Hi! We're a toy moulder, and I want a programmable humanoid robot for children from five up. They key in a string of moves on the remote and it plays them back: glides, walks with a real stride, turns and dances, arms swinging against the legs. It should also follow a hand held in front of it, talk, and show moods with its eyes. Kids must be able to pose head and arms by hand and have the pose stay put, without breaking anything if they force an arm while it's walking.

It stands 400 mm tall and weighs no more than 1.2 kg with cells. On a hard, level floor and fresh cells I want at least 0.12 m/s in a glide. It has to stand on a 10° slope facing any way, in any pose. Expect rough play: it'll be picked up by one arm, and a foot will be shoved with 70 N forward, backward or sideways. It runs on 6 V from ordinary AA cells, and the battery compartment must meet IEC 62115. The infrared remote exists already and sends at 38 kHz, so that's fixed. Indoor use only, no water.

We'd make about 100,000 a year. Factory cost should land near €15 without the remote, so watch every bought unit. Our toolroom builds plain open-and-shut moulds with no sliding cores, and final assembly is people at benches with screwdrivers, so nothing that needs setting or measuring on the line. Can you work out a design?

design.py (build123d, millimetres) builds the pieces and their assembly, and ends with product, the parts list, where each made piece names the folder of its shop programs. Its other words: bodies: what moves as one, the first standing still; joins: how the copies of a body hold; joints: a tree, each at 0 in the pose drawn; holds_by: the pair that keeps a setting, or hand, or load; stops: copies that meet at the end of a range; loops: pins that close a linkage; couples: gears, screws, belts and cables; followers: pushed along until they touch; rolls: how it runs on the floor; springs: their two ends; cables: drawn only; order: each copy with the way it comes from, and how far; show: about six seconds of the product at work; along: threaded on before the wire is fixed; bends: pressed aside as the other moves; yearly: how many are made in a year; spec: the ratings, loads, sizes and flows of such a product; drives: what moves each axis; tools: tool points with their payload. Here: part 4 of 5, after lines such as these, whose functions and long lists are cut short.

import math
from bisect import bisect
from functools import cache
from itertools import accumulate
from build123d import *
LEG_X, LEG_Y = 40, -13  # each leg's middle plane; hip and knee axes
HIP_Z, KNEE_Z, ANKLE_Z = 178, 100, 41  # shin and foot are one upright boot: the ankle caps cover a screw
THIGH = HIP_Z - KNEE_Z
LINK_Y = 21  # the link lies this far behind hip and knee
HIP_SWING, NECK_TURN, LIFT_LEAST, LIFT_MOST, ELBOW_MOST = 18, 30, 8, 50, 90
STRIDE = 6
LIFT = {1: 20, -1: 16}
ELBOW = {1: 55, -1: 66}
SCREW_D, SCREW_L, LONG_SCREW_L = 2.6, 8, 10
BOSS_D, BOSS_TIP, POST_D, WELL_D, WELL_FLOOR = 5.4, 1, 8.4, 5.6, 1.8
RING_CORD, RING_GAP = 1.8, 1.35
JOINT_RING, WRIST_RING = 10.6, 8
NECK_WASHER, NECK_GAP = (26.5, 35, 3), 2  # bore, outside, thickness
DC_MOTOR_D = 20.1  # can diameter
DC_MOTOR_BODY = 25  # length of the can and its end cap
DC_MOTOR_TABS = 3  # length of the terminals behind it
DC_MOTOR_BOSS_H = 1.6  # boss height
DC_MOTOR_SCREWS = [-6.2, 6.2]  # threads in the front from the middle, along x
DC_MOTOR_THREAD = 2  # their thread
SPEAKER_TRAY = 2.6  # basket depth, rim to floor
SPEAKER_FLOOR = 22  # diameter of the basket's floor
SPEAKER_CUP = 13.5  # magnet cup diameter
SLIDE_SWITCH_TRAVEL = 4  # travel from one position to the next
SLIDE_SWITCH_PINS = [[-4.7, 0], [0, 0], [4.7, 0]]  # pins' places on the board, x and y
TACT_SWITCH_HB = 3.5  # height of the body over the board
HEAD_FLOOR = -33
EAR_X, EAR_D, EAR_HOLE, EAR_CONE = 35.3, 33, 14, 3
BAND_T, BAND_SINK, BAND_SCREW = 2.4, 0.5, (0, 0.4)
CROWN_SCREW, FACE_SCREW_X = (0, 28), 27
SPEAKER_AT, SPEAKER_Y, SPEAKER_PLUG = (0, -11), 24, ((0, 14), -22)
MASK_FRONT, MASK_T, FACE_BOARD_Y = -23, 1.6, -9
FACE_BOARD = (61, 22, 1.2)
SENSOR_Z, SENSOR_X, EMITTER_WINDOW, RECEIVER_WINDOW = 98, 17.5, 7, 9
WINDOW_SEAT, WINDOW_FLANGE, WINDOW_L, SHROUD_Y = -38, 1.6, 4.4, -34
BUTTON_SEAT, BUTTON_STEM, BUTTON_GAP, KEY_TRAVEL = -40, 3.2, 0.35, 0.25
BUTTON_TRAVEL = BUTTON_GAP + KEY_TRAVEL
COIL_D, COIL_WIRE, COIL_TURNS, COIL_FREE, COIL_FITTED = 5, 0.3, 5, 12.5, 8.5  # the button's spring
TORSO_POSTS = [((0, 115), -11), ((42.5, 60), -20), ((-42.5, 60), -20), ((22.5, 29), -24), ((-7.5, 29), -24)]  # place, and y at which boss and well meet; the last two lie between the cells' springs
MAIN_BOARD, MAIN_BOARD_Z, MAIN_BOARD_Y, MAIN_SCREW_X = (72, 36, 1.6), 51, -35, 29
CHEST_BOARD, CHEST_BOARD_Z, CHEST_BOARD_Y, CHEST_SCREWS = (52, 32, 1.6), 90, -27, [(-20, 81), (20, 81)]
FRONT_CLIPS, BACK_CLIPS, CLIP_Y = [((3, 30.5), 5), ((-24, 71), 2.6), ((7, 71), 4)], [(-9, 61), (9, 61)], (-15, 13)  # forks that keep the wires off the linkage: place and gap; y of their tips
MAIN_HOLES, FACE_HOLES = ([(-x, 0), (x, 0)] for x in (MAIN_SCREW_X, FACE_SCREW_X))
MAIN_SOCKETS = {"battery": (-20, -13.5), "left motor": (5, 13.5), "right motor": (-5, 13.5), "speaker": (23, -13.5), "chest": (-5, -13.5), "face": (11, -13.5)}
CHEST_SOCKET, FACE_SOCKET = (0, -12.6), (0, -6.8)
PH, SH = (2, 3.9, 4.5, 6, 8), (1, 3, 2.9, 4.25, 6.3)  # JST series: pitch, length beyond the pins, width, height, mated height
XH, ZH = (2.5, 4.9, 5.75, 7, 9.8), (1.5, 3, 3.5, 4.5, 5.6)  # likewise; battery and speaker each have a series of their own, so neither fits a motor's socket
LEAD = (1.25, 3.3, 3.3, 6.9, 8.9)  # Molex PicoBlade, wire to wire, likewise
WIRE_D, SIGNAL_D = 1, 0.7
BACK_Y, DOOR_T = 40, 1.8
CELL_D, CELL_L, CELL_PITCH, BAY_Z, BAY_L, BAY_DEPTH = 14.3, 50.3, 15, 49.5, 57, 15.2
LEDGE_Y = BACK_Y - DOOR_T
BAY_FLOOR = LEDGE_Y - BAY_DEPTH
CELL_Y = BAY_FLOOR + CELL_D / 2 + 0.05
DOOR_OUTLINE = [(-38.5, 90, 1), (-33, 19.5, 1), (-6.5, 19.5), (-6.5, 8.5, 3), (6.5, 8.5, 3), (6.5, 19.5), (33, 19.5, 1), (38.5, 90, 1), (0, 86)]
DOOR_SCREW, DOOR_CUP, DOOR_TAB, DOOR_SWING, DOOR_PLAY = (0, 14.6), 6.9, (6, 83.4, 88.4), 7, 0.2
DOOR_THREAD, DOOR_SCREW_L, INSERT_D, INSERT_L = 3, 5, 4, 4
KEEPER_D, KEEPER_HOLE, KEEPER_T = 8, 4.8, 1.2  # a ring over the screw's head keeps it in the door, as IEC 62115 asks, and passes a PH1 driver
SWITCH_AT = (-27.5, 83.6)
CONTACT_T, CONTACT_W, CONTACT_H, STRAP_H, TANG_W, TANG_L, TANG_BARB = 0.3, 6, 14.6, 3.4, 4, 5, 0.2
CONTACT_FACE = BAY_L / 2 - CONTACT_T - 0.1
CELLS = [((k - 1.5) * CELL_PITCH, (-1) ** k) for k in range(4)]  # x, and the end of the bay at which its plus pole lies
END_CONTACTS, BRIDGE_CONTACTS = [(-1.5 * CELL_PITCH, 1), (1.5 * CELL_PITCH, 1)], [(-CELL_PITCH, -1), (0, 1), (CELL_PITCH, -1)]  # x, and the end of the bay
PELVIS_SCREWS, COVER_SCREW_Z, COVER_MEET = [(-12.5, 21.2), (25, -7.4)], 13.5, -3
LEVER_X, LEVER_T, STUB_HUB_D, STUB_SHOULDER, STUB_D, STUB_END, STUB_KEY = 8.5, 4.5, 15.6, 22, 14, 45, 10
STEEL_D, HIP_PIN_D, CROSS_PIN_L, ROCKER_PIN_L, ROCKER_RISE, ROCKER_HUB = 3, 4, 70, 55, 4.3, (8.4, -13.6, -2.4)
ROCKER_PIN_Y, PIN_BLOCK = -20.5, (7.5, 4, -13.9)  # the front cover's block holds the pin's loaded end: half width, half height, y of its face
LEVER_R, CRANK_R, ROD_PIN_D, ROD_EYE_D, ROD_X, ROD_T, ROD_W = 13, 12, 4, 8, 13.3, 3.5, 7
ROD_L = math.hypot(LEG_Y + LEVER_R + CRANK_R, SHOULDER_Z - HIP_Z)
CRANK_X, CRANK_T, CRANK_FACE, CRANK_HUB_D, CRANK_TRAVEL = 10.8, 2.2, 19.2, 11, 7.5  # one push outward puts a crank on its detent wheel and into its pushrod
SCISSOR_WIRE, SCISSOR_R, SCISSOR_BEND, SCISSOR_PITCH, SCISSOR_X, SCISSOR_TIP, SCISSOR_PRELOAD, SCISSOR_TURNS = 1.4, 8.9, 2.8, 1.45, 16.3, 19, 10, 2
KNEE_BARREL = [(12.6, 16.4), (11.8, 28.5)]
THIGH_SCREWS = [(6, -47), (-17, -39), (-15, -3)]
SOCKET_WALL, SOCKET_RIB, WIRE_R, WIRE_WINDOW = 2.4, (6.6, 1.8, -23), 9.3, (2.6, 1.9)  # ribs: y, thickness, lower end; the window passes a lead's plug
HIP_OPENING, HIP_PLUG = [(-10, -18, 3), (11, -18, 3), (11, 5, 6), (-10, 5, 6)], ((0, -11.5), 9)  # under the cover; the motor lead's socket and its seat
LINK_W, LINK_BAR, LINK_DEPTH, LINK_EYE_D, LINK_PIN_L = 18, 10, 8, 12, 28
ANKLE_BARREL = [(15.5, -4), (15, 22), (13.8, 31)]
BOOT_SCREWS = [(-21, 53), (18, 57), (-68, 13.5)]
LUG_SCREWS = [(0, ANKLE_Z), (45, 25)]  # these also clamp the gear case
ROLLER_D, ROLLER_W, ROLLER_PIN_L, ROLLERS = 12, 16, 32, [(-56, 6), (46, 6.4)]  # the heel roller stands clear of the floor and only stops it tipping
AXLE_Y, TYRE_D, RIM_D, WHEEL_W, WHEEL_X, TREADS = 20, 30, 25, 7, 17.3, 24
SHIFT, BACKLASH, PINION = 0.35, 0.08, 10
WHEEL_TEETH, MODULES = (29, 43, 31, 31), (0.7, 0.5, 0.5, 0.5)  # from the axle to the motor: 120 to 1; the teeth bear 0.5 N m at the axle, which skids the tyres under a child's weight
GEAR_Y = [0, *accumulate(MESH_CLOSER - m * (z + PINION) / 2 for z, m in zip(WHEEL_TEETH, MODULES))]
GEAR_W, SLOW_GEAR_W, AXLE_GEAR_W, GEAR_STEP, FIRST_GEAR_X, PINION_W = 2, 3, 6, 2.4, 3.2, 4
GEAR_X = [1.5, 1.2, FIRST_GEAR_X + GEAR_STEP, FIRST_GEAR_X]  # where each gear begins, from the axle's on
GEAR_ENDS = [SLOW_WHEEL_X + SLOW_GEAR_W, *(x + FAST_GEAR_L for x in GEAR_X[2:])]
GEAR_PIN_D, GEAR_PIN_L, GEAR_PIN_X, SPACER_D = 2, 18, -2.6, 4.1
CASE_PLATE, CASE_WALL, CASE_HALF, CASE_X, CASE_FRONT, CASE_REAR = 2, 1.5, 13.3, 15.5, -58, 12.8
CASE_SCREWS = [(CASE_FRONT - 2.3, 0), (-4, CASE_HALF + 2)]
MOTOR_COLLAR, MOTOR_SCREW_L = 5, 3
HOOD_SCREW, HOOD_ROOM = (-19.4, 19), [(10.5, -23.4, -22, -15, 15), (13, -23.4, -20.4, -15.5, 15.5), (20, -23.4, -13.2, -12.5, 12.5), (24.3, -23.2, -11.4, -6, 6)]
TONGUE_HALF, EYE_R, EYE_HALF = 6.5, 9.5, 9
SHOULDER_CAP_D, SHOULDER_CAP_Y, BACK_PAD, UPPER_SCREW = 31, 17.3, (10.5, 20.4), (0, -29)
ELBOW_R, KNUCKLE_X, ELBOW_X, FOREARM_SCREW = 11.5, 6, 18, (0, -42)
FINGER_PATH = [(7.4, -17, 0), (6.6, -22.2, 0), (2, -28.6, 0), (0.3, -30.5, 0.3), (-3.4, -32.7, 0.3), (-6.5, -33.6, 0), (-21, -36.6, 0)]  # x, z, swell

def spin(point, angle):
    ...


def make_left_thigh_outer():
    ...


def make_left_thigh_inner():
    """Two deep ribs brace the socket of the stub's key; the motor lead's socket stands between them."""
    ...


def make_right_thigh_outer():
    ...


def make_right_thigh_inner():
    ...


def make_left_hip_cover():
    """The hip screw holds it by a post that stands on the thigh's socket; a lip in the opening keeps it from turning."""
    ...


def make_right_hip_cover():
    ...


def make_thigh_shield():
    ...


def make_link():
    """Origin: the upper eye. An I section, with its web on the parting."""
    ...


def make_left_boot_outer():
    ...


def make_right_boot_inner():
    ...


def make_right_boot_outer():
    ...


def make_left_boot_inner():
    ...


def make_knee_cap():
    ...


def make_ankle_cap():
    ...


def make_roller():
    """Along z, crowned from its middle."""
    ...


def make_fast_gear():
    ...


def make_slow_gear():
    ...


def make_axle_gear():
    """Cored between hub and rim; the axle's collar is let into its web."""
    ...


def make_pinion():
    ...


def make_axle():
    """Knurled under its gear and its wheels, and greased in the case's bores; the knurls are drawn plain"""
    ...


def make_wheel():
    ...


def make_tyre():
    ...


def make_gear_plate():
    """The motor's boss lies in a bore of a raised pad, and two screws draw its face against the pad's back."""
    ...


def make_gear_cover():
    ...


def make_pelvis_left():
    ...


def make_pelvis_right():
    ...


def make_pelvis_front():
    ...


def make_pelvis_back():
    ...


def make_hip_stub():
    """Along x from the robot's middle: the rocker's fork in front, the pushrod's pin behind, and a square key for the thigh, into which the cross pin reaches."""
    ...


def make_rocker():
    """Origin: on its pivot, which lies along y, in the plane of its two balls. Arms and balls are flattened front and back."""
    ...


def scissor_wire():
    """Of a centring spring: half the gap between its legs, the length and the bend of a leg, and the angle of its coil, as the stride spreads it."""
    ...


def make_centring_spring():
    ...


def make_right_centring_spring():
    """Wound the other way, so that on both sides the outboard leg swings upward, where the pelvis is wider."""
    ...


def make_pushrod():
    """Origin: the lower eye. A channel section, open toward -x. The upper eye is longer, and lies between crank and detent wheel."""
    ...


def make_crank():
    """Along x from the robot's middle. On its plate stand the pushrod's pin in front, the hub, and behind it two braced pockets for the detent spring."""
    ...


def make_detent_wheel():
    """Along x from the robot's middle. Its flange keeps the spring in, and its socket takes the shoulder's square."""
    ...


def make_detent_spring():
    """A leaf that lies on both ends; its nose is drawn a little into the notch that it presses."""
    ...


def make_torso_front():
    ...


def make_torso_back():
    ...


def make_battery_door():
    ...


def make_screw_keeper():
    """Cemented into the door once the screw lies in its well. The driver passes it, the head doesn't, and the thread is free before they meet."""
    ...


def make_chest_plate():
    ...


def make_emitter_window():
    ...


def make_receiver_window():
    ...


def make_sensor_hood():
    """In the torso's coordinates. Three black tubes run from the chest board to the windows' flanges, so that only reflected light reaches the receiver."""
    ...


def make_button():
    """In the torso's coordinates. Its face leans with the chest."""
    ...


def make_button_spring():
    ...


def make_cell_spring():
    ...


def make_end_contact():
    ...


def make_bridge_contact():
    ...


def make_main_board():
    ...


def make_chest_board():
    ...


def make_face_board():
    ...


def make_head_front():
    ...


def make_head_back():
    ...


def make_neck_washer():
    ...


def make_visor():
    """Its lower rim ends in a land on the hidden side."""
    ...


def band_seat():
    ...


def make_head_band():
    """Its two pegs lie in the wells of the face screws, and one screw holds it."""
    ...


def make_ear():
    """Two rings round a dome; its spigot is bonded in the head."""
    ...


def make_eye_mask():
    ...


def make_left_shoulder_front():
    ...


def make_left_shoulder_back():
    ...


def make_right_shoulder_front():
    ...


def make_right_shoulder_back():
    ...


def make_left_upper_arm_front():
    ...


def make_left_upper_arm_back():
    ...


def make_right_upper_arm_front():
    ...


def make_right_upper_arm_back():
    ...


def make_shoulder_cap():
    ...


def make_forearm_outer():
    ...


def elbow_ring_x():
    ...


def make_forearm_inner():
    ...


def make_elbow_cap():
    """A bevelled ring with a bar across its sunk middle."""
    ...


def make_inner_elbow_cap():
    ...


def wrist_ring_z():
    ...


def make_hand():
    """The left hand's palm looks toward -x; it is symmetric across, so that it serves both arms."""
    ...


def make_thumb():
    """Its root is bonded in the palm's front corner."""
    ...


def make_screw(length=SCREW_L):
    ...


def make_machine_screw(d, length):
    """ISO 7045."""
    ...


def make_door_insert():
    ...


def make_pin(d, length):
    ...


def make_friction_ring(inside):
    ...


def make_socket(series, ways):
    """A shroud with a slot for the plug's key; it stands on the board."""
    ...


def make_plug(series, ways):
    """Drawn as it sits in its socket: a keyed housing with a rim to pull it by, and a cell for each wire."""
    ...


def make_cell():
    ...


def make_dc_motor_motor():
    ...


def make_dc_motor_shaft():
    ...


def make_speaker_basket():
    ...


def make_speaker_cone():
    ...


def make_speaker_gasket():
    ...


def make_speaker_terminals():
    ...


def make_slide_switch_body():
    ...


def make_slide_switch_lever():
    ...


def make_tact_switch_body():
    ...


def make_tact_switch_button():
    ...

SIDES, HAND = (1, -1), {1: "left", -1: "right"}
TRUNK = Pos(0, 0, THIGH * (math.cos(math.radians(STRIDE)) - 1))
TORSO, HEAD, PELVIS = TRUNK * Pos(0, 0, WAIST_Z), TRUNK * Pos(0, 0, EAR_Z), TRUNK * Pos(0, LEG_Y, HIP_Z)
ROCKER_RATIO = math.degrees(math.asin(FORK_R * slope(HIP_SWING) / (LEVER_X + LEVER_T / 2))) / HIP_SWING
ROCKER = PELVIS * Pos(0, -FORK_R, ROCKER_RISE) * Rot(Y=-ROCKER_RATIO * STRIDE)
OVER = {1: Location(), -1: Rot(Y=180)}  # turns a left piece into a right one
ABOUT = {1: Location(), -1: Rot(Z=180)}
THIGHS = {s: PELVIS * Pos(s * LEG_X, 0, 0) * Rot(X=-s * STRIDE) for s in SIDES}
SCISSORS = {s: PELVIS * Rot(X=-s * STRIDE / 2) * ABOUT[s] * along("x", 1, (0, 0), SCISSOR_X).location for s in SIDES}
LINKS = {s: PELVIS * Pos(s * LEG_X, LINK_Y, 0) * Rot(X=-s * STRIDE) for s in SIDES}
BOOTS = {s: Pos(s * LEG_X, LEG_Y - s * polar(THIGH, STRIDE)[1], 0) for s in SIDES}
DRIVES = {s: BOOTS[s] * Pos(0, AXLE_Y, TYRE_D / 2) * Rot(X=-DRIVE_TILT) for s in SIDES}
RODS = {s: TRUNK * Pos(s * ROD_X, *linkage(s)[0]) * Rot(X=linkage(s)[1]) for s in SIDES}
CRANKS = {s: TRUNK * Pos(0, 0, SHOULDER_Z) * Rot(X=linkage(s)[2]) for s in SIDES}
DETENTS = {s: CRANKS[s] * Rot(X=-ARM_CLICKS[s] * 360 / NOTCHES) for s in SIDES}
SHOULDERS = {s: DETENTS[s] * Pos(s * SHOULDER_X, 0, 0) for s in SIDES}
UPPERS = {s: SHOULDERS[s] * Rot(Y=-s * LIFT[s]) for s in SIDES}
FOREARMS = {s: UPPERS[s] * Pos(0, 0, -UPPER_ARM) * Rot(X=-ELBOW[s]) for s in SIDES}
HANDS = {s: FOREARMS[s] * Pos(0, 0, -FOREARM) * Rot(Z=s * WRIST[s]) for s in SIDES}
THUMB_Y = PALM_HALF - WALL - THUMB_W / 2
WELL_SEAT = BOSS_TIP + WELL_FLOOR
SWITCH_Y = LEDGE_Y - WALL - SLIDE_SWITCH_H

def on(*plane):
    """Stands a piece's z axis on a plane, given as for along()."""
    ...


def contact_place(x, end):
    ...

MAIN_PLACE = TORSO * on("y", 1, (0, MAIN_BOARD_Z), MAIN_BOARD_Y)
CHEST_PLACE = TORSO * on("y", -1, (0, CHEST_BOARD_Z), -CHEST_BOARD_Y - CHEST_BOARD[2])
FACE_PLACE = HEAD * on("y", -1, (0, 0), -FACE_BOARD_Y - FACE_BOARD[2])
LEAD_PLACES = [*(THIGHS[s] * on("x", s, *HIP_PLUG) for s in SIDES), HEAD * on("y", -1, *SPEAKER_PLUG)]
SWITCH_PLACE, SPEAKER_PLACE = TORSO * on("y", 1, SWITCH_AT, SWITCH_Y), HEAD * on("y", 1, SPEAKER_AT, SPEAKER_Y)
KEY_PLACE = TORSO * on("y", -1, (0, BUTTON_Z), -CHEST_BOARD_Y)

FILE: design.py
MAIN_TOPS = {name: MAIN_PLACE * Pos(*at, MAIN_BOARD[2]) for name, at in MAIN_SOCKETS.items()}
TWO_WAY = [MAIN_TOPS[name] for name in ("left motor", "right motor")]
SIX_WAY, FACE_TOP = [MAIN_TOPS["chest"], CHEST_PLACE * Pos(*CHEST_SOCKET) * Rot(Y=180)], FACE_PLACE * Pos(*FACE_SOCKET) * Rot(Y=180)
MOTORS = {s: DRIVES[s] * on("x", 1, (GEAR_Y[-1], 0), CASE_PLATE / 2) * Rot(Z=90) for s in SIDES}

if __name__ == "__main__":
    screw, long_screw, joint_ring = make_screw(), make_screw(LONG_SCREW_L), make_friction_ring(JOINT_RING)
    ear, emitter_window, cell, end_contact, bridge_contact = make_ear(), make_emitter_window(), make_cell(), make_end_contact(), make_bridge_contact()
    hip_stub, pushrod, crank, detent_wheel, detent_spring = make_hip_stub(), make_pushrod(), make_crank(), make_detent_wheel(), make_detent_spring()
    thigh_shield, link, knee_cap, ankle_cap, roller = make_thigh_shield(), make_link(), make_knee_cap(), make_ankle_cap(), make_roller()
    gear_plate, gear_cover, motor, motor_shaft, pinion = make_gear_plate(), make_gear_cover(), make_dc_motor_motor(), make_dc_motor_shaft(), make_pinion()
    fast_gear, slow_gear, axle_gear, axle, wheel, tyre = make_fast_gear(), make_slow_gear(), make_axle_gear(), make_axle(), make_wheel(), make_tyre()
    shoulder_cap, elbow_cap, forearm_outer, forearm_inner = make_shoulder_cap(), make_elbow_cap(), make_forearm_outer(), make_forearm_inner()
    hand, thumb, wrist_ring = make_hand(), make_thumb(), make_friction_ring(WRIST_RING)
    link_pin, roller_pin, gear_pin = make_pin(STEEL_D, LINK_PIN_L), make_pin(STEEL_D, ROLLER_PIN_L), make_pin(GEAR_PIN_D, GEAR_PIN_L)
    cell_spring, inner_elbow_cap, motor_screw = make_cell_spring(), make_inner_elbow_cap(), make_machine_screw(DC_MOTOR_THREAD, MOTOR_SCREW_L)
    assembly = Compound(children=[
        TORSO * make_torso_front(),  # Torso front-1
        TORSO * make_torso_back(),  # Torso back-1
        *[TORSO * on("y", 1, at, meet + WELL_SEAT) * screw for at, meet in TORSO_POSTS],  # Torso screw
        TORSO * make_chest_plate(),  # Chest plate-1
        *[TORSO * on("y", -1, (x, SENSOR_Z), -WINDOW_SEAT) * emitter_window for x in (SENSOR_X, -SENSOR_X)],  # Emitter window
        TORSO * on("y", -1, (0, SENSOR_Z), -WINDOW_SEAT) * make_receiver_window(),  # Receiver window-1
        TORSO * make_sensor_hood(),  # Sensor hood-1
        TORSO * make_button(),  # Button-1
        KEY_PLACE * Pos(0, 0, TACT_SWITCH_HB) * make_button_spring(),  # Button spring-1
        CHEST_PLACE * make_chest_board(),  # Chest board-1
        KEY_PLACE * make_tact_switch_body(),  # Key body-1
        KEY_PLACE * make_tact_switch_button(),  # Key plunger-1
        *[TORSO * on("y", 1, at, CHEST_BOARD_Y + CHEST_BOARD[2]) * screw for at in CHEST_SCREWS],  # Chest board screw
        MAIN_PLACE * make_main_board(),  # Main board-1
        *[MAIN_PLACE * Pos(*at, MAIN_BOARD[2]) * long_screw for at in MAIN_HOLES],  # Main board screw
        MAIN_TOPS["battery"] * make_socket(XH, 2),  # Battery socket-1
        MAIN_TOPS["battery"] * make_plug(XH, 2),  # Battery plug-1
        MAIN_TOPS["speaker"] * make_socket(ZH, 2),  # Speaker socket-1
        MAIN_TOPS["speaker"] * make_plug(ZH, 2),  # Speaker plug-1
        *[place * make_socket(PH, 2) for place in TWO_WAY],  # Two-way socket
        *[place * make_plug(PH, 2) for place in TWO_WAY],  # Two-way plug
        MAIN_TOPS["face"] * make_socket(PH, 5),  # Five-way socket-1
        MAIN_TOPS["face"] * make_plug(PH, 5),  # Five-way plug-1
        *[place * make_socket(PH, 6) for place in SIX_WAY],  # Six-way socket
        *[place * make_plug(PH, 6) for place in SIX_WAY],  # Six-way plug
        *[place * make_socket(LEAD, 2) for place in LEAD_PLACES],  # Lead socket
        *[place * make_plug(LEAD, 2) for place in LEAD_PLACES],  # Lead plug
        SWITCH_PLACE * make_slide_switch_body(),  # Switch body-1
        SWITCH_PLACE * make_slide_switch_lever(),  # Switch lever-1
        *[contact_place(*at) * end_contact for at in END_CONTACTS],  # End contact
        *[contact_place(*at) * bridge_contact for at in BRIDGE_CONTACTS],  # Bridge contact
        *[TORSO * on("z", end, (x, CELL_Y), end * BAY_Z - CONTACT_FACE) * cell_spring for x, end in CELLS],  # Cell spring
        *[TORSO * on("z", end, (x, CELL_Y), end * BAY_Z + CONTACT_FACE - CELL_L) * cell for x, end in CELLS],  # Cell
        TORSO * make_battery_door(),  # Battery door-1
        TORSO * on("y", 1, DOOR_SCREW, LEDGE_Y - DOOR_CUP + WELL_FLOOR) * make_machine_screw(DOOR_THREAD, DOOR_SCREW_L),  # Door screw-1
        TORSO * on("y", 1, DOOR_SCREW, BACK_Y - KEEPER_T) * make_screw_keeper(),  # Screw keeper-1
        TORSO * on("y", 1, DOOR_SCREW, LEDGE_Y - DOOR_CUP) * make_door_insert(),  # Door insert-1
        HEAD * Pos(0, 0, HEAD_FLOOR - (NECK_GAP + NECK_WASHER[2]) / 2) * make_neck_washer(),  # Neck washer-1
        HEAD * make_head_front(),  # Head front-1
        HEAD * make_head_back(),  # Head back-1
        HEAD * make_visor(),  # Visor-1
        HEAD * make_head_band(),  # Head band-1
        HEAD * on("y", 1, BAND_SCREW, band_seat()) * screw,  # Band screw-1
        *[HEAD * on("x", s, (0, 0), EAR_X) * ear for s in SIDES],  # Ear
        HEAD * make_eye_mask(),  # Eye mask-1
        FACE_PLACE * make_face_board(),  # Face board-1
        FACE_TOP * make_socket(SH, 5),  # Face socket-1
        FACE_TOP * make_plug(SH, 5),  # Face plug-1
        SPEAKER_PLACE * make_speaker_basket(),  # Speaker basket-1
        SPEAKER_PLACE * make_speaker_cone(),  # Speaker cone-1
        SPEAKER_PLACE * make_speaker_gasket(),  # Speaker gasket-1
        SPEAKER_PLACE * make_speaker_terminals(),  # Speaker terminals-1
        HEAD * on("y", 1, CROWN_SCREW, WELL_SEAT) * screw,  # Crown screw-1
        *[HEAD * on("y", 1, at, FACE_BOARD_Y + FACE_BOARD[2] + WELL_FLOOR) * long_screw for at in FACE_HOLES],  # Face screw
        PELVIS * make_pelvis_left(),  # Pelvis left-1
        PELVIS * make_pelvis_right(),  # Pelvis right-1
        *[PELVIS * on("x", -1, at, WELL_SEAT) * screw for at in PELVIS_SCREWS],  # Pelvis screw
        PELVIS * make_pelvis_front(),  # Pelvis front-1
        PELVIS * make_pelvis_back(),  # Pelvis back-1
        PELVIS * on("y", 1, (0, COVER_SCREW_Z), COVER_MEET + WELL_SEAT) * screw,  # Cover screw-1
        PELVIS * on("x", 1, (0, 0), -CROSS_PIN_L / 2) * make_pin(HIP_PIN_D, CROSS_PIN_L),  # Cross pin-1
        PELVIS * on("y", 1, (0, ROCKER_RISE), ROCKER_PIN_Y) * make_pin(HIP_PIN_D, ROCKER_PIN_L),  # Rocker pin-1
        ROCKER * make_rocker(),  # Rocker-1
        *[PELVIS * Rot(X=-s * STRIDE) * OVER[s] * hip_stub for s in SIDES],  # Hip stub
        SCISSORS[1] * make_centring_spring(),  # Centring spring-1
        SCISSORS[-1] * make_right_centring_spring(),  # Right centring spring-1
        *[RODS[s] * ABOUT[s] * pushrod for s in SIDES],  # Pushrod
        *[CRANKS[s] * OVER[s] * crank for s in SIDES],  # Crank
        *[CRANKS[s] * OVER[s] * detent_spring for s in SIDES],  # Detent spring
        *[DETENTS[s] * OVER[s] * detent_wheel for s in SIDES],  # Detent wheel
        THIGHS[1] * make_left_thigh_outer(),  # Left thigh outer-1
        THIGHS[1] * make_left_thigh_inner(),  # Left thigh inner-1
        THIGHS[1] * make_left_hip_cover(),  # Left hip cover-1
        THIGHS[-1] * make_right_thigh_outer(),  # Right thigh outer-1
        THIGHS[-1] * make_right_thigh_inner(),  # Right thigh inner-1
        THIGHS[-1] * make_right_hip_cover(),  # Right hip cover-1
        *[THIGHS[s] * thigh_shield for s in SIDES],  # Thigh shield
        *[THIGHS[s] * on("x", -s, at, WELL_SEAT) * screw for s in SIDES for at in (*THIGH_SCREWS, (0, -THIGH))],  # Thigh screw
        *[THIGHS[s] * on("x", s, (0, 0), STUB_END + 2 * WELL_FLOOR - LEG_X) * long_screw for s in SIDES],  # Hip screw
        *[THIGHS[s] * on("x", way * s, (0, -THIGH), KNEE_BARREL[-1][1]) * knee_cap for s in SIDES for way in SIDES],  # Knee cap
        *[LINKS[s] * link for s in SIDES],  # Link
        BOOTS[1] * make_left_boot_outer(),  # Left boot outer-1
        BOOTS[1] * make_left_boot_inner(),  # Left boot inner-1
        BOOTS[-1] * make_right_boot_outer(),  # Right boot outer-1
        BOOTS[-1] * make_right_boot_inner(),  # Right boot inner-1
        *[BOOTS[s] * on("x", -s, at, WELL_SEAT + CASE_PLATE / 2 * (at in LUG_SCREWS)) * screw for s in SIDES for at in BOOT_SCREWS + LUG_SCREWS],  # Boot screw
        *[BOOTS[s] * on("x", way * s, (0, ANKLE_Z), ANKLE_BARREL[-1][1]) * ankle_cap for s in SIDES for way in SIDES],  # Ankle cap
        *[BOOTS[s] * on("x", 1, (LINK_Y, KNEE_Z), -LINK_PIN_L / 2) * link_pin for s in SIDES],  # Link pin
        *[BOOTS[s] * on("x", 1, at, -ROLLER_PIN_L / 2) * roller_pin for s in SIDES for at in ROLLERS],  # Roller pin
        *[BOOTS[s] * on("x", 1, at) * roller for s in SIDES for at in ROLLERS],  # Roller
        *[DRIVES[s] * gear_plate for s in SIDES],  # Gear plate
        *[DRIVES[s] * gear_cover for s in SIDES],  # Gear cover
        *[DRIVES[s] * on("x", -1, at, CASE_PLATE / 2) * screw for s in SIDES for at in CASE_SCREWS],  # Gear case screw
        *[MOTORS[s] * motor for s in SIDES],  # Motor
        *[MOTORS[s] * motor_shaft for s in SIDES],  # Motor shaft
        *[MOTORS[s] * Pos(x, 0, DC_MOTOR_BOSS_H) * motor_screw for s in SIDES for x in DC_MOTOR_SCREWS],  # Motor screw
        *[DRIVES[s] * on("x", 1, (GEAR_Y[-1], 0), FIRST_GEAR_X - 0.3) * pinion for s in SIDES],  # Pinion
        *[DRIVES[s] * on("x", 1, (y, 0), GEAR_PIN_X) * gear_pin for s in SIDES for y in GEAR_Y[1:4]],  # Gear pin
        *[DRIVES[s] * on("x", 1, (GEAR_Y[k], 0), GEAR_X[k]) * fast_gear for s in SIDES for k in (3, 2)],  # Fast gear
        *[DRIVES[s] * on("x", -1, (GEAR_Y[1], 0), -GEAR_ENDS[0]) * slow_gear for s in SIDES],  # Slow gear
        *[DRIVES[s] * on("x", 1, (0, 0), GEAR_X[0]) * axle_gear for s in SIDES],  # Axle gear
        *[DRIVES[s] * on("x") * axle for s in SIDES],  # Axle
        *[DRIVES[s] * on("x", way, (0, 0), WHEEL_X) * wheel for s in SIDES for way in SIDES],  # Wheel
        *[DRIVES[s] * on("x", way, (0, 0), WHEEL_X) * tyre for s in SIDES for way in SIDES],  # Tyre
        SHOULDERS[1] * make_left_shoulder_front(),  # Left shoulder front-1
        SHOULDERS[1] * make_left_shoulder_back(),  # Left shoulder back-1
        SHOULDERS[-1] * make_right_shoulder_front(),  # Right shoulder front-1
        SHOULDERS[-1] * make_right_shoulder_back(),  # Right shoulder back-1
        *[SHOULDERS[s] * on("y", 1, (s * HOOD_SCREW[0], HOOD_SCREW[1]), WELL_SEAT) * screw for s in SIDES],  # Shoulder screw
        UPPERS[1] * make_left_upper_arm_front(),  # Left upper arm front-1
        UPPERS[1] * make_left_upper_arm_back(),  # Left upper arm back-1
        UPPERS[-1] * make_right_upper_arm_front(),  # Right upper arm front-1
        UPPERS[-1] * make_right_upper_arm_back(),  # Right upper arm back-1
        *[UPPERS[s] * on("y", 1, at, WELL_SEAT) * screw for s in SIDES for at in ((0, 0), UPPER_SCREW)],  # Upper arm screw
        *[UPPERS[s] * on("y", -1, (0, 0), EYE_HALF + RING_GAP / 2) * joint_ring for s in SIDES],  # Lift ring
        *[UPPERS[s] * on("y", -1, (0, 0), SHOULDER_CAP_Y) * shoulder_cap for s in SIDES],  # Shoulder cap
        *[FOREARMS[s] * ABOUT[s] * forearm_outer for s in SIDES],  # Forearm outer
        *[FOREARMS[s] * ABOUT[s] * forearm_inner for s in SIDES],  # Forearm inner
        *[FOREARMS[s] * on("x", -s, at, WELL_SEAT) * screw for s in SIDES for at in ((0, 0), FOREARM_SCREW)],  # Forearm screw
        *[FOREARMS[s] * on("x", s, (0, 0), elbow_ring_x()) * joint_ring for s in SIDES],  # Elbow ring
        *[FOREARMS[s] * on("x", s, (0, 0), ELBOW_X) * elbow_cap for s in SIDES],  # Elbow cap
        *[FOREARMS[s] * on("x", -s, (0, 0), ELBOW_X) * inner_elbow_cap for s in SIDES],  # Inner elbow cap
        *[HANDS[s] * ABOUT[s] * hand for s in SIDES],  # Hand
        *[HANDS[s] * Pos(0, -THUMB_Y, 0) * ABOUT[s] * thumb for s in SIDES],  # Thumb
        *[HANDS[s] * Pos(0, 0, wrist_ring_z()) * wrist_ring for s in SIDES],  # Wrist ring
    ])


# ================================================================ product
def point(frame, *at):
    return [round(c, 3) for c in (frame * Pos(*at)).position] if at else point(frame, 0, 0, 0)


def heading(frame, axis, side=1):
    return [round(side * c, 6) for c in getattr(Plane(frame), f"{axis}_dir")]


def copies(name, count=1, side=1):
    """The copies of a piece; of one that both sides have, the left ones come first."""
    return [f"{name}-{k + 1 + count * (side < 0)}" for k in range(count)]


def own(side, name):
    """The copy of a piece on that side; a mirrored piece is named for its side."""
    return f"{name}-{1 + (side < 0)}" if name[0].isupper() else f"{HAND[side].capitalize()} {name}-1"


def made(material, finish, *names, **words):
    return {name: {"folder": name.lower().replace(" ", "_"), "material": material, "finish": finish, **words} for name in names}


def bought(what, *names, **words):
    return {name: {"bought": what, **words} for name in names}


def unit(what, *parts):
    return {name: {"bought": what, "material": material, "finish": finish, "grams": grams} for name, material, finish, grams in parts}


def pairs(*names):
    return [f"{hand} {name}" for name in names for hand in ("Left", "Right")]


def hinge(name, fixed, moves, frame, axis, at=(0, 0, 0), side=1, **words):
    return {"name": name, "type": "hinge", "on": fixed, "moves": moves, "at": point(frame, *at), "axis": heading(frame, axis, side), **words}


def put(what, frame=None, axis="x", side=1, travel=40):
    step = {"put": [what] if isinstance(what, str) else what}
    return {**step, "from": heading(frame, axis, side), "travel": travel} if frame else step


def group(name, *steps):
    return {"group": name, "steps": list(steps)}


SPEAKER = [f"Speaker {part}-1" for part in ("basket", "cone", "gasket", "terminals")]
CELL_SPRINGS = list(zip(copies("Cell spring", 4), (*copies("Bridge contact", 3), "End contact-2")))
CENTRING_SPRINGS = {1: "Centring spring-1", -1: "Right centring spring-1"}
STAGES = ("third gear", "second gear", "first gear", "rotor")  # from the axle to the motor


def on_main_board(part):
    return [f"Battery {part}-1", *copies(f"Two-way {part}", 2), f"Speaker {part}-1", f"Five-way {part}-1", f"Six-way {part}-1"]


def stage_copies(s):
    return [own(s, "Axle gear"), own(s, "Slow gear"), *copies("Fast gear", 2, s)[::-1], own(s, "Pinion")]

def side_bodies(s):
    one, some = (lambda *names: [own(s, n) for n in names]), (lambda name, count: copies(name, count, s))
    bodies = {
        "thigh": [*one("thigh outer", "thigh inner", "hip cover", "Thigh shield", "Hip stub", "Hip screw", "Lead socket", "Lead plug"), *some("Thigh screw", 4), *some("Knee cap", 2)],
        "boot": [*one("boot outer", "boot inner", "Link pin", "Gear plate", "Gear cover", "Motor"), *some("Boot screw", 5), *some("Ankle cap", 2), *some("Roller pin", 2),
                 *some("Gear pin", 3), *some("Gear case screw", 2), *some("Motor screw", 2)],
        "link": one("Link"), "toe roller": some("Roller", 2)[:1], "heel roller": some("Roller", 2)[1:],
        "wheels": [*one("Axle", "Axle gear"), *some("Wheel", 2), *some("Tyre", 2)],
        **{stage: [copy] for stage, copy in zip(STAGES[:3], stage_copies(s)[1:])}, "rotor": one("Motor shaft", "Pinion"),
        "pushrod": one("Pushrod"), "crank": one("Crank", "Detent spring"),
        "shoulder": one("shoulder front", "shoulder back", "Shoulder screw", "Detent wheel"),
        "upper arm": [*one("upper arm front", "upper arm back", "Shoulder cap", "Lift ring"), *some("Upper arm screw", 2)],
        "forearm": [*one("Forearm outer", "Forearm inner", "Elbow ring", "Elbow cap", "Inner elbow cap"), *some("Forearm screw", 2)],
        "hand": one("Hand", "Thumb", "Wrist ring"),
    }
    return {f"{HAND[s]} {name}": members for name, members in bodies.items()}


def side_joins(s):
    glued = [("Thigh shield", "thigh outer"), ("Shoulder cap", "upper arm front"), ("Elbow cap", "Forearm outer"), ("Inner elbow cap", "Forearm inner"), ("Thumb", "Hand"), ("Lead socket", "thigh inner")]
    caps = [("Knee cap", "thigh outer", "thigh inner"), ("Ankle cap", "boot outer", "boot inner")]
    wheels, tyres = copies("Wheel", 2, s), copies("Tyre", 2, s)
    return [*([own(s, a), own(s, b), "glue"] for a, b in glued),  # solvent cement, on pegs and seats that are masked from paint
            *([cap, own(s, half), "glue"] for name, *halves in caps for cap, half in zip(copies(name, 2, s), halves)),
            [own(s, "Pinion"), own(s, "Motor shaft"), "press"], *([copy, own(s, "Axle"), "press"] for copy in (own(s, "Axle gear"), *wheels)),
            *([tyre, wheel, "press"] for tyre, wheel in zip(tyres, wheels))]  # a tyre is stretched onto its rim


def side_joints(s):
    n = lambda name: f"{HAND[s]} {name}"
    swing = [s * STRIDE - HIP_SWING, s * STRIDE + HIP_SWING]
    return [
        hinge(n("hip"), "trunk", n("thigh"), THIGHS[s], "x", range=swing, holds_by="load"),  # moved and held by the two feet's geared wheels, through the floor, against the centring springs
        hinge(n("knee"), n("thigh"), n("boot"), THIGHS[s], "x", (0, 0, -THIGH)),
        hinge(n("link"), "trunk", n("link"), LINKS[s], "x"),
        hinge(n("wheels"), n("boot"), n("wheels"), DRIVES[s], "x"),
        *(hinge(n(stage), n("boot"), n(stage), DRIVES[s], "x", (x, y, 0)) for stage, x, y in zip(STAGES, [*GEAR_X[1:], 0], GEAR_Y[1:])),
        *(hinge(n(name), n("boot"), n(name), BOOTS[s], "x", (0, *at)) for name, at in zip(("toe roller", "heel roller"), ROLLERS)),
        hinge(n("pushrod"), n("thigh"), n("pushrod"), RODS[s], "x", (s * ROD_T / 2, 0, 0)),
        hinge(n("arm swing"), "trunk", n("crank"), CRANKS[s], "x", (s * CRANK_FACE, 0, 0)),
        hinge(n("shoulder"), n("crank"), n("shoulder"), DETENTS[s], "x", (s * CRANK_FACE, 0, 0), -1, holds_by=[own(s, "Detent spring"), own(s, "Detent wheel")]),
        hinge(n("lift"), n("shoulder"), n("upper arm"), UPPERS[s], "y", side=-s, range=[LIFT_LEAST - LIFT[s], LIFT_MOST - LIFT[s]], holds_by=[own(s, "Lift ring"), own(s, "shoulder front")]),
        hinge(n("elbow"), n("upper arm"), n("forearm"), FOREARMS[s], "x", side=-1, range=[-ELBOW[s], ELBOW_MOST - ELBOW[s]], holds_by=[own(s, "Elbow ring"), own(s, "upper arm front")]),
        hinge(n("wrist"), n("forearm"), n("hand"), HANDS[s], "z", side=s, holds_by=[own(s, "Wrist ring"), own(s, "Forearm outer")]),
    ]


def side_stops(s):
    return [{"joint": f"{HAND[s]} lift", "at": end - LIFT[s], "between": [own(s, "upper arm back"), own(s, "shoulder back")]} for end in (LIFT_LEAST, LIFT_MOST)] + \
           [{"joint": f"{HAND[s]} elbow", "at": end - ELBOW[s], "between": [own(s, "Forearm inner"), own(s, half)]} for end, half in ((0, "upper arm back"), (ELBOW_MOST, "upper arm front"))]


def side_loops(s):
    n = lambda name: f"{HAND[s]} {name}"
    return [{"between": [n("link"), n("boot")], "at": point(LINKS[s], 0, 0, -THIGH), "axis": [1, 0, 0]},
            {"between": [n("pushrod"), n("crank")], "at": point(RODS[s], s * ROD_T / 2, 0, ROD_L), "axis": [1, 0, 0]}]


def centring(s):
    """One leg lies on the pelvis's rib as the robot stands, and the other on the stub's pin; a stride the other way changes them over."""
    half, _, _, turn = scissor_wire()
    tip = lambda side: point(SCISSORS[s], *spin((s * SCISSOR_TIP, side * half), s * side * STRIDE / 2), SCISSOR_PITCH * turn / 360 * (side > 0))
    return {"copy": CENTRING_SPRINGS[s], "from": ["trunk", tip(s)], "to": [f"{HAND[s]} thigh", tip(-s)], "window": True}


def side_couples(s):
    names, gears = [f"{HAND[s]} {name}" for name in ("wheels", *STAGES)], stage_copies(s)
    return [{"follows": names[k + 1], "drive": names[k], "ratio": -teeth / PINION, "between": [gears[k + 1], gears[k]]} for k, teeth in enumerate(WHEEL_TEETH)]


def leg_steps(s):
    n, foot, thigh = (lambda name: f"{HAND[s]} {name}"), BOOTS[s], THIGHS[s]
    wheels = [group(n(f"wheel {k + 1}"), put(wheel), {"put": [tyre], "in_place": "opened"}) for k, (wheel, tyre) in enumerate(zip(copies("Wheel", 2, s), copies("Tyre", 2, s)))]  # stretched over the lugs
    return [
        *wheels, group(n("axle"), put(own(s, "Axle")), put(own(s, "Axle gear"), foot, travel=25)),
        group(n("drive"), put(own(s, "Gear plate")), put([own(s, "Motor"), own(s, "Motor shaft")], foot, "x", -1), put(copies("Motor screw", 2, s), foot), put(own(s, "Pinion"), foot),
              put(copies("Gear pin", 3, s), foot), *(put(gear, foot) for gear in stage_copies(s)[3:1:-1]), put("@" + n("axle"), foot, travel=50), put(own(s, "Slow gear"), foot),
              put(own(s, "Gear cover"), foot), put(copies("Gear case screw", 2, s), foot, "x", -1),
              *(put("@" + wheel["group"], foot, "x", way, 15) for wheel, way in zip(wheels, SIDES))),
        group(n("boot"), put(own(s, "boot outer")), put([own(s, "Link pin"), *copies("Roller pin", 2, s)], foot, "x", -s), put([own(s, "Link"), *copies("Roller", 2, s)], foot, "x", -s),
              put("@" + n("drive"), foot, "x", -s, 60), put(own(s, "boot inner"), foot, "x", -s), put(copies("Boot screw", 5, s), foot, "x", -s, 45),
              *(put(cap, foot, "x", way * s, 10) for cap, way in zip(copies("Ankle cap", 2, s), SIDES))),
        group(n("thigh"), put(own(s, "thigh inner")), put(own(s, "Lead socket"), thigh, "x", s, 10)),
        group(n("leg"), put(own(s, "thigh outer")), put("@" + n("boot"), thigh, "x", -s, 70), put("@" + n("thigh"), thigh, "x", -s, 70), put(copies("Thigh screw", 4, s), thigh, "x", -s, 45),
              *(put(cap, thigh, "x", way * s, 10) for cap, way in zip(copies("Knee cap", 2, s), SIDES)), put(own(s, "Thigh shield"), thigh, "y", -1, 15)),
        group(n("stub"), put(own(s, "Hip stub")), put(own(s, "Pushrod"), PELVIS, "x", s, 35), put(CENTRING_SPRINGS[s], PELVIS, "x", s, 35)),
    ]


def arm_steps(s):
    n, upper, fore = (lambda name: f"{HAND[s]} {name}"), UPPERS[s], FOREARMS[s]
    return [
        group(n("shoulder"), put(own(s, "shoulder front")), put(own(s, "shoulder back"), upper, "y"), put(own(s, "Shoulder screw"), upper, "y")),
        group(n("hand"), put(own(s, "Hand")), put(own(s, "Thumb"), HANDS[s], "x", -s, 30), {"put": [own(s, "Wrist ring")], "in_place": "opened"}),  # the ring is stretched over the flange
        group(n("crank"), put(own(s, "Crank")), put(own(s, "Detent spring"), TRUNK, "x", s, 10)),
        group(n("arm"), put(own(s, "upper arm front")), put(own(s, "Lift ring"), upper, "y", 1, 20), put("@" + n("shoulder"), upper, "y"), put(own(s, "upper arm back"), upper, "y"),
              put(copies("Upper arm screw", 2, s), upper, "y"), put(own(s, "Shoulder cap"), upper, "y", -1, 10), put(own(s, "Elbow ring"), fore, "x", s, 20), put(own(s, "Forearm outer"), fore, "x", s),
              put("@" + n("hand"), fore, "x", -s), put(own(s, "Forearm inner"), fore, "x", -s), put(copies("Forearm screw", 2, s), fore, "x", -s, 30),
              *(put(own(s, cap), fore, "x", way * s, 10) for cap, way in zip(("Elbow cap", "Inner elbow cap"), SIDES)), put(own(s, "Detent wheel"), TRUNK, "x", -s, 15)),
    ]


# Every lead is made up beforehand, and is laid into an open half. A motor's lead runs through boot and knee to its socket in the thigh; a hip lead lies in its
# pelvis half before the stub goes in, and its plug enters the thigh's window as the leg goes on. The torso is built face down on its front half.
ORDER = [
    *leg_steps(1), *leg_steps(-1), *arm_steps(1), *arm_steps(-1),
    group("rocker", put("Rocker pin-1"), put("Rocker-1", TRUNK, "y", -1, 25)),
    group("chest board", put("Chest board-1"), put(["Key body-1", "Key plunger-1"], TRUNK, "y", -1, 10), put("Six-way socket-2", TRUNK, "y", 1, 10)),
    group("main board", put("Main board-1"), put(on_main_board("socket"), TRUNK, "y", 1, 10)),
    group("face board", put("Face board-1"), put("Face socket-1", TRUNK, "y", 1, 10)),
    group("chest", put("Torso front-1"), put("Chest plate-1", TRUNK, "y", -1), put([*copies("Emitter window", 2), "Receiver window-1", "Button-1"], TRUNK, "y", 1, 55),
          put(["Button spring-1", "Sensor hood-1"], TRUNK, "y"), put(["@chest board"], TRUNK, "y"), put(copies("Chest board screw", 2), TRUNK, "y"), put("@main board", TRUNK, "y"), put(copies("Main board screw", 2), TRUNK, "y", 1, 45),
          put([*on_main_board("plug")[3:], "Six-way plug-2"], TRUNK, "y")),
    *(group(f"contact {k + 1}", put(plate), put(spring, TRUNK, "z", end, 10)) for k, ((spring, plate), (_, end)) in enumerate(zip(CELL_SPRINGS, CELLS))),
    group("back", put("Torso back-1"), put(["Switch body-1", "Switch lever-1"], TRUNK, "y", -1, 70), put(["End contact-1", "Door insert-1"], TRUNK, "y", 1, 25),
          *(put(f"@contact {k + 1}", TRUNK, "y", 1, 25) for k in range(len(CELLS)))),
    group("face", put("Head front-1"), put("Visor-1", HEAD, "y", -1, 25), put("Eye mask-1", HEAD, "y"), put("@face board", HEAD, "y")),
    group("nape", put("Head back-1"), put(SPEAKER, HEAD, "y", -1), put("Lead socket-3", HEAD, "y", -1), put("Lead plug-3", HEAD, "y", -1)),  # plugged while it is held beside the neck
    put("Pelvis left-1"), put("@left stub", TRUNK, "x", -1, 50), put("Cross pin-1", TRUNK, "x", -1, 50), put("@rocker", TRUNK, "x", -1, 55), put("@right stub", TRUNK, "x", -1),
    put("Pelvis right-1", TRUNK, "x", -1, 55), put(copies("Pelvis screw", 2), TRUNK, "x", -1, 50),
    put("Pelvis front-1", TRUNK, "y", -1), put("Pelvis back-1", TRUNK, "y", 1, 50), put("Cover screw-1", TRUNK, "y", 1, 55),
    *(step for s in SIDES for step in (put(f"@{HAND[s]} leg", TRUNK, "x", s, 50), put(own(s, "Lead plug"), TRUNK, "x", s, 25), put(own(s, "hip cover"), TRUNK, "x", s, 30), put(own(s, "Hip screw"), TRUNK, "x", s))),
    put("@chest", TRUNK, "y", -1, 60), put(on_main_board("plug")[1:3], TRUNK, "y"),
    *(step for s in SIDES for step in (put(f"@{HAND[s]} arm", TRUNK, "y", 1, 40), {"put": [f"@{HAND[s]} crank"], "path": [[-s * CRANK_TRAVEL, 0, 0], [0, 40, 0]]})),  # each arm lies in its half bores
    {"put": ["Battery plug-1"], "path": [[0, 7, 0], [-3, 0, 0], [0, 33, 0]]},  # it passes outside the pushrod
    put("@back", TRUNK, "y", 1, 70), put(copies("Torso screw", 5), TRUNK, "y", 1, 75),
    {"put": ["Neck washer-1"], "in_place": "opened"},  # it is stretched over the neck's flange
    put("@face", HEAD, "y", -1), put("Face plug-1", HEAD, "y", 1, 20), put("@nape", HEAD, "y"), put(["Crown screw-1", *copies("Face screw", 2)], HEAD, "y", 1, 50),
    put("Head band-1", HEAD, "y"), put("Band screw-1", HEAD, "y"), *(put(own(s, "Ear"), HEAD, "x", s, 10) for s in SIDES),
    put(copies("Cell", 4), TRUNK, "y", 1, 25),
    {"put": ["Battery door-1"], "turn": {"at": point(TORSO, 0, LEDGE_Y, DOOR_OUTLINE[-1][1]), "axis": [1, 0, 0], "angle": DOOR_SWING}, "path": [[0, 0.2, -2.2], [0, 20, 0]]},
    put("Door screw-1", TRUNK, "y", 1, 15), put("Screw keeper-1", TRUNK, "y", 1, 10),
]


def cable(d, colour, *runs):
    """Runs of (body, frame, points), with the direction at each point taken from its neighbours."""
    marks = [(body, Vector(point(frame, *at))) for body, frame, *places in runs for at in places]
    ways = [sum((b - a).normalized() for (_, a), (_, b) in zip(marks[max(k - 1, 0):k + 1], marks[max(k, 1):k + 2])).normalized() for k in range(len(marks))]
    return {"d": d, "finish": f"{colour} plastic", "through": [[body, [round(c, 2) for c in at], [round(c, 3) for c in way]] for (body, at), way in zip(marks, ways)]}


def plug(place, way, series=PH, body="trunk"):
    """A wire's run out of its cell of a plug; way counts from the plug's middle."""
    return body, place, *((way * series[0], 0, series[-1] + z) for z in (-1, 2))


def into(*words):
    body, place, *run = plug(*words)
    return body, place, *run[::-1]


def leg_wires(s, pin):
    """The hip lead, from the main board to its plug in the thigh; and the motor's lead, from the socket there."""
    n, w, terminal = (lambda name: f"{HAND[s]} {name}"), pin * WIRE_D * 0.55, -DC_MOTOR_BODY - DC_MOTOR_TABS + 0.4
    colour, place, (_, z), seat = "red" if pin < 0 else "black", LEAD_PLACES[s < 0], *HIP_PLUG
    clip_x, clip_z = FRONT_CLIPS[0][0]
    hip = cable(WIRE_D, colour, plug(MAIN_TOPS[n("motor")], pin / 2), ("trunk", TORSO, (clip_x + s * 1.2 + w, -19, clip_z), (s * 6 + w, -15, 10)),
                ("trunk", PELVIS, (s * 9, w, 24), (s * 14, w, 13), (s * 19, w, WIRE_R + 2), (s * 24, w, WIRE_R - 0.2), (s * 29, w, WIRE_R - 0.3)),
                (n("thigh"), THIGHS[s], (-s * 6, w, WIRE_R), (s * 2, w - 1, WIRE_R + 0.2), (s * 11, w - 5, 6), (s * 17, w - 7.5, 0), (s * 22, w - 4, z + 4)), into(place, pin / 2, LEAD, n("thigh")))
    motor = cable(WIRE_D, colour, (n("thigh"), THIGHS[s], (s * seat, w, z), (s * (seat - 3), w, z - 3), (s * 5 + w, -1, -24), (w, -6, -48)),
                  (n("boot"), BOOTS[s], (w, -6, KNEE_Z + 16), (w, -9, KNEE_Z), (-3, w - 9, 72), (-11, w - 12, 44), (-20, w - 17, 35.5)),
                  (n("boot"), MOTORS[s], (12, 2 * pin - 3, terminal + 2), *([(0, -4.5, terminal)] if pin > 0 else []), (-pin * DC_MOTOR_D * 0.33, 0, terminal)))
    return hip, motor


def speaker_wires(pin):
    """The neck lead, with a loop in the head that lets it be plugged; and the speaker's lead."""
    colour, place, (_, z), seat = "red" if pin < 0 else "black", LEAD_PLACES[2], SPEAKER_PLUG[0], -SPEAKER_PLUG[1]
    neck_lead = cable(WIRE_D, colour, plug(MAIN_TOPS["speaker"], pin / 2, ZH), ("trunk", TORSO, (17, -19.5, 66 + pin), (9, -18 + pin, 67.5), (8, -17 + pin, 71.8), (8.5, -13 + pin, 77), (3, -9 + pin, 83), (-4, -4 + pin, 90), (-6.5, 1 + pin, 104), (-6.8, 2 + pin, 115), (-5, 3 + pin, 127)),
                      ("head", HEAD, (-7, 7 + pin, -22), (-17, 9 + pin, -14), (-21, 8 + pin, 2), (-19, 5 + pin, 17), (-10, 2 + pin, 20), (pin - 2, 5, z + 1)), into(place, pin / 2, LEAD, "head"))
    tail = cable(WIRE_D, colour, ("head", HEAD, (0.6 * pin, seat, z), (0.6 * pin, seat + 2.5, z - 3), (0.8 * pin, seat, z - 7), (1.2 * pin, 17, 3)),
                 ("head", SPEAKER_PLACE, (1.35 * pin, -(SPEAKER_FLOOR + SPEAKER_CUP) / 4, -SPEAKER_TRAY - 1.3)))
    return neck_lead, tail


def battery_loop(pin):
    """The battery lead's way from its plug through its clip, and round a loop that lets the back lie 80 mm off."""
    return (plug(MAIN_TOPS["battery"], pin / 2, XH),
            ("trunk", TORSO, *((x + 0.6 * pin, y, z) for x, y, z in ((-23.7, -18, 67), (-24, -17.5, 71.8), (-28, -15, 77), (-33, -12, 70), (-36, -13, 45), (-36, -8, 22), (-36, 4, 20), (-35, 11, 42), (-32, 13, 58)))))


TANG = BAY_FLOOR - TANG_L + 0.8, BAY_Z + CONTACT_FACE + CONTACT_T / 2  # y and z at which a wire is soldered to an end contact
SWITCH_PIN_Y = SWITCH_Y - 2.5
WIRE_COLOURS = "red", "black", "yellow", "green", "blue", "white"
CABLES = [
    cable(WIRE_D, "red", ("trunk", TORSO, (END_CONTACTS[0][0], *TANG), (-26, 19.3, 77.8), (-28.5, 19.8, 80.6), (SWITCH_AT[0], SWITCH_PIN_Y, SWITCH_AT[1]))),  # it keeps outside the crank's sweep
    cable(WIRE_D, "red", *battery_loop(-1), ("trunk", TORSO, (-33.5, 15, 72), (-33, 19, 81), (SWITCH_AT[0] + SLIDE_SWITCH_PINS[0][0], SWITCH_PIN_Y, SWITCH_AT[1]))),
    cable(WIRE_D, "black", *battery_loop(1), ("trunk", TORSO, (-24, 16, 61), *((x, 17, z) for x, z in BACK_CLIPS), (20, 17, 62), (24, 16, 70), (END_CONTACTS[1][0], *TANG))),
    *(wire for s in SIDES for pin in (-1, 1) for wire in leg_wires(s, pin)),
    *(cable(SIGNAL_D, colour, plug(SIX_WAY[0], k - 2.5), ("trunk", TORSO, (1.2 * k - 7, -14, 65.5), (-2, 0.8 * k - 11, 71 - 0.3 * k), (3.4 - 1.6 * k, -11.5, 76.5)), into(SIX_WAY[1], k - 2.5))
      for k, colour in enumerate(WIRE_COLOURS)),
    *(cable(SIGNAL_D, colour, plug(MAIN_TOPS["face"], k - 2), ("trunk", TORSO, (7 + 0.8 * k, -19, 67), (6.2, 0.8 * k - 19, 71.8), (7, 0.8 * k - 15.5, 75.5), (6.5, 0.8 * k - 11, 83), (6.5, 0.8 * k - 4.5, 102), (6.8, 0.8 * k - 3.5, 115), (5.5, 0.8 * k - 2.5, 127)),
            ("head", HEAD, (3.5, 1.5 + 0.8 * k, -22), (2 - 0.6 * k, 4 + 0.5 * k, -12)), into(FACE_TOP, k - 2, SH, "head")) for k, colour in enumerate(WIRE_COLOURS[:5])),
    *(wire for pin in (-1, 1) for wire in speaker_wires(pin)),
]

MOTOR = "small brushed DC motor 130, 6 V, 12500 rpm, knurled shaft, two M2 holes in its face"
WHITE, SILVER, NATURAL = "white plastic", "silver paint", "#f0ead8 plastic"
product = {
    "name": "Programmable walking and gliding toy robot, 400 mm",
    "yearly": 100000,
    "pieces": {
        **made("ABS", WHITE, "Torso front", "Torso back", "Battery door", "Head front", "Head back", "Pelvis left", "Pelvis right", "Pelvis front", "Pelvis back", "Link", "Forearm outer", "Forearm inner",
               "Hand", "Thumb", "Screw keeper", *pairs("thigh outer", "thigh inner", "boot outer", "boot inner", "upper arm front", "upper arm back")),
        **made("ABS", "#d4d6da paint", "Chest plate"),
        **made("ABS", SILVER, "Head band", "Ear", "Thigh shield", "Knee cap", "Ankle cap", "Shoulder cap", "Elbow cap", "Inner elbow cap", *pairs("hip cover", "shoulder front", "shoulder back")),
        **made("ABS", "#1b9ad6 plastic", "Button"), **made("ABS", "black paint", "Eye mask", inside=WHITE), **made("ABS", "black plastic", "Sensor hood"),
        **made("PC", "#4a211c plastic", "Visor"), **made("PC", "black plastic", "Emitter window", "Receiver window"),  # tinted: the visor passes red light, the windows infrared
        **made("acetal (POM)", NATURAL, "Crank", "Roller", "Wheel", "Fast gear", "Axle gear", "Gear plate", "Gear cover"), **made("acetal (POM)", NATURAL, "Detent spring", flexible=True),
        **made("PA6-GF30", "black plastic", "Hip stub", "Rocker", "Pushrod"), **made("PA6", NATURAL, "Detent wheel", "Slow gear", "Pinion"), **made("TPE", "dark grey plastic", "Tyre"),
        **made("foam", WHITE, "Neck washer"), **made("stainless steel 304", "stainless steel", "Button spring"),
        **made("cold-heading steel C10C", "nickel", "Axle"), **made("spring steel", "nickel", "End contact", "Bridge contact", "Cell spring"),
        **made("spring steel", "steel", "Centring spring", "Right centring spring", flexible=True),
        **made("FR4", "green plastic", "Main board", "Chest board", "Face board"),
        **bought(f"TAPPING {SCREW_D}x{SCREW_L}", *(f"{name} screw" for name in ("Torso", "Chest board", "Crown", "Band", "Pelvis", "Cover", "Thigh", "Boot", "Gear case", "Shoulder", "Upper arm", "Forearm"))),
        **bought(f"TAPPING {SCREW_D}x{LONG_SCREW_L}", "Main board screw", "Face screw", "Hip screw"),
        **bought(f"ISO7045 M{DOOR_THREAD}x{DOOR_SCREW_L}", "Door screw"), **bought(f"INSERT M{DOOR_THREAD}x{INSERT_L}", "Door insert"), **bought(f"ISO7045 M{DC_MOTOR_THREAD}x{MOTOR_SCREW_L}", "Motor screw"),
        **{f"{name} pin": {"bought": f"ISO2338 {d}x{length}"} for name, d, length in (("Roller", STEEL_D, ROLLER_PIN_L), ("Gear", GEAR_PIN_D, GEAR_PIN_L))},
        **{f"{name} pin": {"bought": f"hardened ground steel shaft {d} x {length}", "material": "bearing steel 100Cr6", "finish": "steel", "grams": round(0.0061 * d * d * length, 1)}
           for name, d, length in (("Cross", HIP_PIN_D, CROSS_PIN_L), ("Rocker", HIP_PIN_D, ROCKER_PIN_L), ("Link", STEEL_D, LINK_PIN_L))},
        **{f"{name} ring": {"bought": f"ORING {d}x{RING_CORD}"} for name, d in (("Lift", JOINT_RING), ("Elbow", JOINT_RING), ("Wrist", WRIST_RING))},
        **bought("CELL AA", "Cell", grams=23),
        **{f"{name} {part}": {"bought": f"JST {series} connector, {ways} ways, keyed socket and plug", "material": "pa6", "finish": "white plastic", "grams": round(grams * ways, 2)}
           for name, series, ways, grams in (("Battery", "XH", 2, 0.12), ("Speaker", "ZH", 2, 0.04), ("Two-way", "PH", 2, 0.07), ("Five-way", "PH", 5, 0.07), ("Six-way", "PH", 6, 0.07), ("Face", "SH", 5, 0.02)) for part in ("socket", "plug")},
        **unit("Molex PicoBlade wire-to-wire connector, 2 ways, 1 A, keyed socket and plug", *((f"Lead {part}", "pa6", WHITE, 0.08) for part in ("socket", "plug"))),
        **bought(MOTOR, "Motor", material="steel", finish="zinc steel", grams=16.6,
                 threads=[{"male": False, "d": DC_MOTOR_THREAD, "pitch": 0.4, "from": [x, 0, 0], "to": [x, 0, -2.5]} for x in DC_MOTOR_SCREWS]),
        **unit(MOTOR, ("Motor shaft", "steel", "steel", 0.27)),
        **unit("small loudspeaker 28 x 5, 8 ohm, 0.5 W", ("Speaker basket", "zinc steel", "zinc steel", 5.2), ("Speaker gasket", "grey board", "grey", 0.08), ("Speaker terminals", "epoxy board with solder pads", "green", 0.03)),
        **bought("small loudspeaker 28 x 5, 8 ohm, 0.5 W", "Speaker cone", material="paper or polyester film", finish="black", grams=0.16, flexible=True),
        **unit("slide switch SPDT 3 A, 12.7 x 6.9, 4 mm travel, lever 7", ("Switch body", "zinc steel", "zinc steel", 1.54), ("Switch lever", "pom", "black plastic", 0.3)),
        **unit("tactile switch 6 x 6 x 7, surface mount, 1.6 N", ("Key body", "pa6", "black plastic", 0.25), ("Key plunger", "pom", "grey plastic", 0.058)),
    },
    "bodies": {
        "trunk": ["Torso front-1"],
        "head": ["Head front-1", "Head back-1", "Visor-1", "Head band-1", *copies("Ear", 2), "Eye mask-1", "Face board-1", "Face socket-1", "Face plug-1", *SPEAKER, "Lead socket-3", "Lead plug-3",
                 "Crown screw-1", "Band screw-1", *copies("Face screw", 2)],
        "rocker": ["Rocker-1"], "button": ["Button-1"], "key": ["Key plunger-1"], "switch": ["Switch lever-1"], **side_bodies(1), **side_bodies(-1),
    },
    "joins": [
        *([copy, "Torso front-1", "glue"] for copy in (*copies("Emitter window", 2), "Receiver window-1")), ["Key body-1", "Chest board-1", "solder"], ["Switch body-1", "Torso back-1", "glue"],
        *([copy, "Torso back-1", "press"] for copy in (*copies("End contact", 2), *copies("Bridge contact", 3))),  # the barbs on their tangs hold them
        *([copy, "Main board-1", "solder"] for copy in on_main_board("socket")), ["Six-way socket-2", "Chest board-1", "solder"], ["Face socket-1", "Face board-1", "solder"],
        ["Visor-1", "Head front-1", "glue"], *([copy, "Head back-1", "glue"] for copy in ("Speaker gasket-1", "Lead socket-3", *copies("Ear", 2))),
        ["Screw keeper-1", "Battery door-1", "glue"], ["Door insert-1", "Torso back-1", "press"], *([spring, plate, "solder"] for spring, plate in CELL_SPRINGS),
        *side_joins(1), *side_joins(-1),
    ],
    "joints": [
        hinge("neck", "trunk", "head", HEAD, "z", (0, 0, HEAD_FLOOR), range=[-NECK_TURN, NECK_TURN], holds_by=["Neck washer-1", "Head back-1"]),
        *side_joints(1), hinge("rocker", "trunk", "rocker", ROCKER, "y"), *side_joints(-1),
        {"name": "button", "type": "slide", "on": "trunk", "moves": "button", "at": point(KEY_PLACE), "axis": [0, 1, 0], "range": [0, BUTTON_TRAVEL]},
        {"name": "key", "type": "slide", "on": "trunk", "moves": "key", "at": point(KEY_PLACE), "axis": [0, 1, 0], "range": [0, KEY_TRAVEL]},
        {"name": "switch", "type": "slide", "on": "trunk", "moves": "switch", "at": point(SWITCH_PLACE), "axis": [1, 0, 0], "range": [0, SLIDE_SWITCH_TRAVEL], "holds_by": ["Switch lever-1", "Switch body-1"]},
    ],
    "stops": [*({"joint": "neck", "at": way * NECK_TURN, "between": ["Head back-1", "Torso back-1"]} for way in SIDES), *side_stops(1), *side_stops(-1),
              {"joint": "button", "at": 0, "between": ["Button-1", "Torso front-1"]}],
    "followers": [{"joint": "key", "between": ["Key plunger-1", "Button-1"], "toward": -1}],
    "springs": [{"copy": "Button spring-1", "from": ["trunk", point(KEY_PLACE, 0, 0, TACT_SWITCH_HB)], "to": ["button", point(KEY_PLACE, 0, 0, TACT_SWITCH_HB + COIL_FITTED)]}, *map(centring, SIDES)],
    "loops": [*side_loops(1), *side_loops(-1)],
    # The rocker's balls slide in the stubs' forks, so its ratio varies a little along the stroke; these are the means
    "couples": [{"follows": "rocker", "drive": "left hip", "ratio": ROCKER_RATIO, "between": ["Rocker-1", "Hip stub-1"]},
                {"follows": "right hip", "drive": "rocker", "ratio": -1 / ROCKER_RATIO, "between": ["Hip stub-2", "Rocker-1"]}, *side_couples(1), *side_couples(-1)],
    "bends": [[own(s, "Detent spring"), own(s, "Detent wheel")] for s in SIDES],
    "drives": [{"joint": f"{HAND[s]} wheels", "by": [own(s, "Motor"), own(s, "Motor shaft")], "rated": 0.055, "peak": 0.18, "speed": 625} for s in SIDES],  # peak at stall, speed without load
    "tools": [{"on": own(s, "Hand"), "at": point(HANDS[s], 0, 0, FINGER_PATH[-1][1]), "payload_kg": 0} for s in SIDES],  # the fingers are a fixed curl
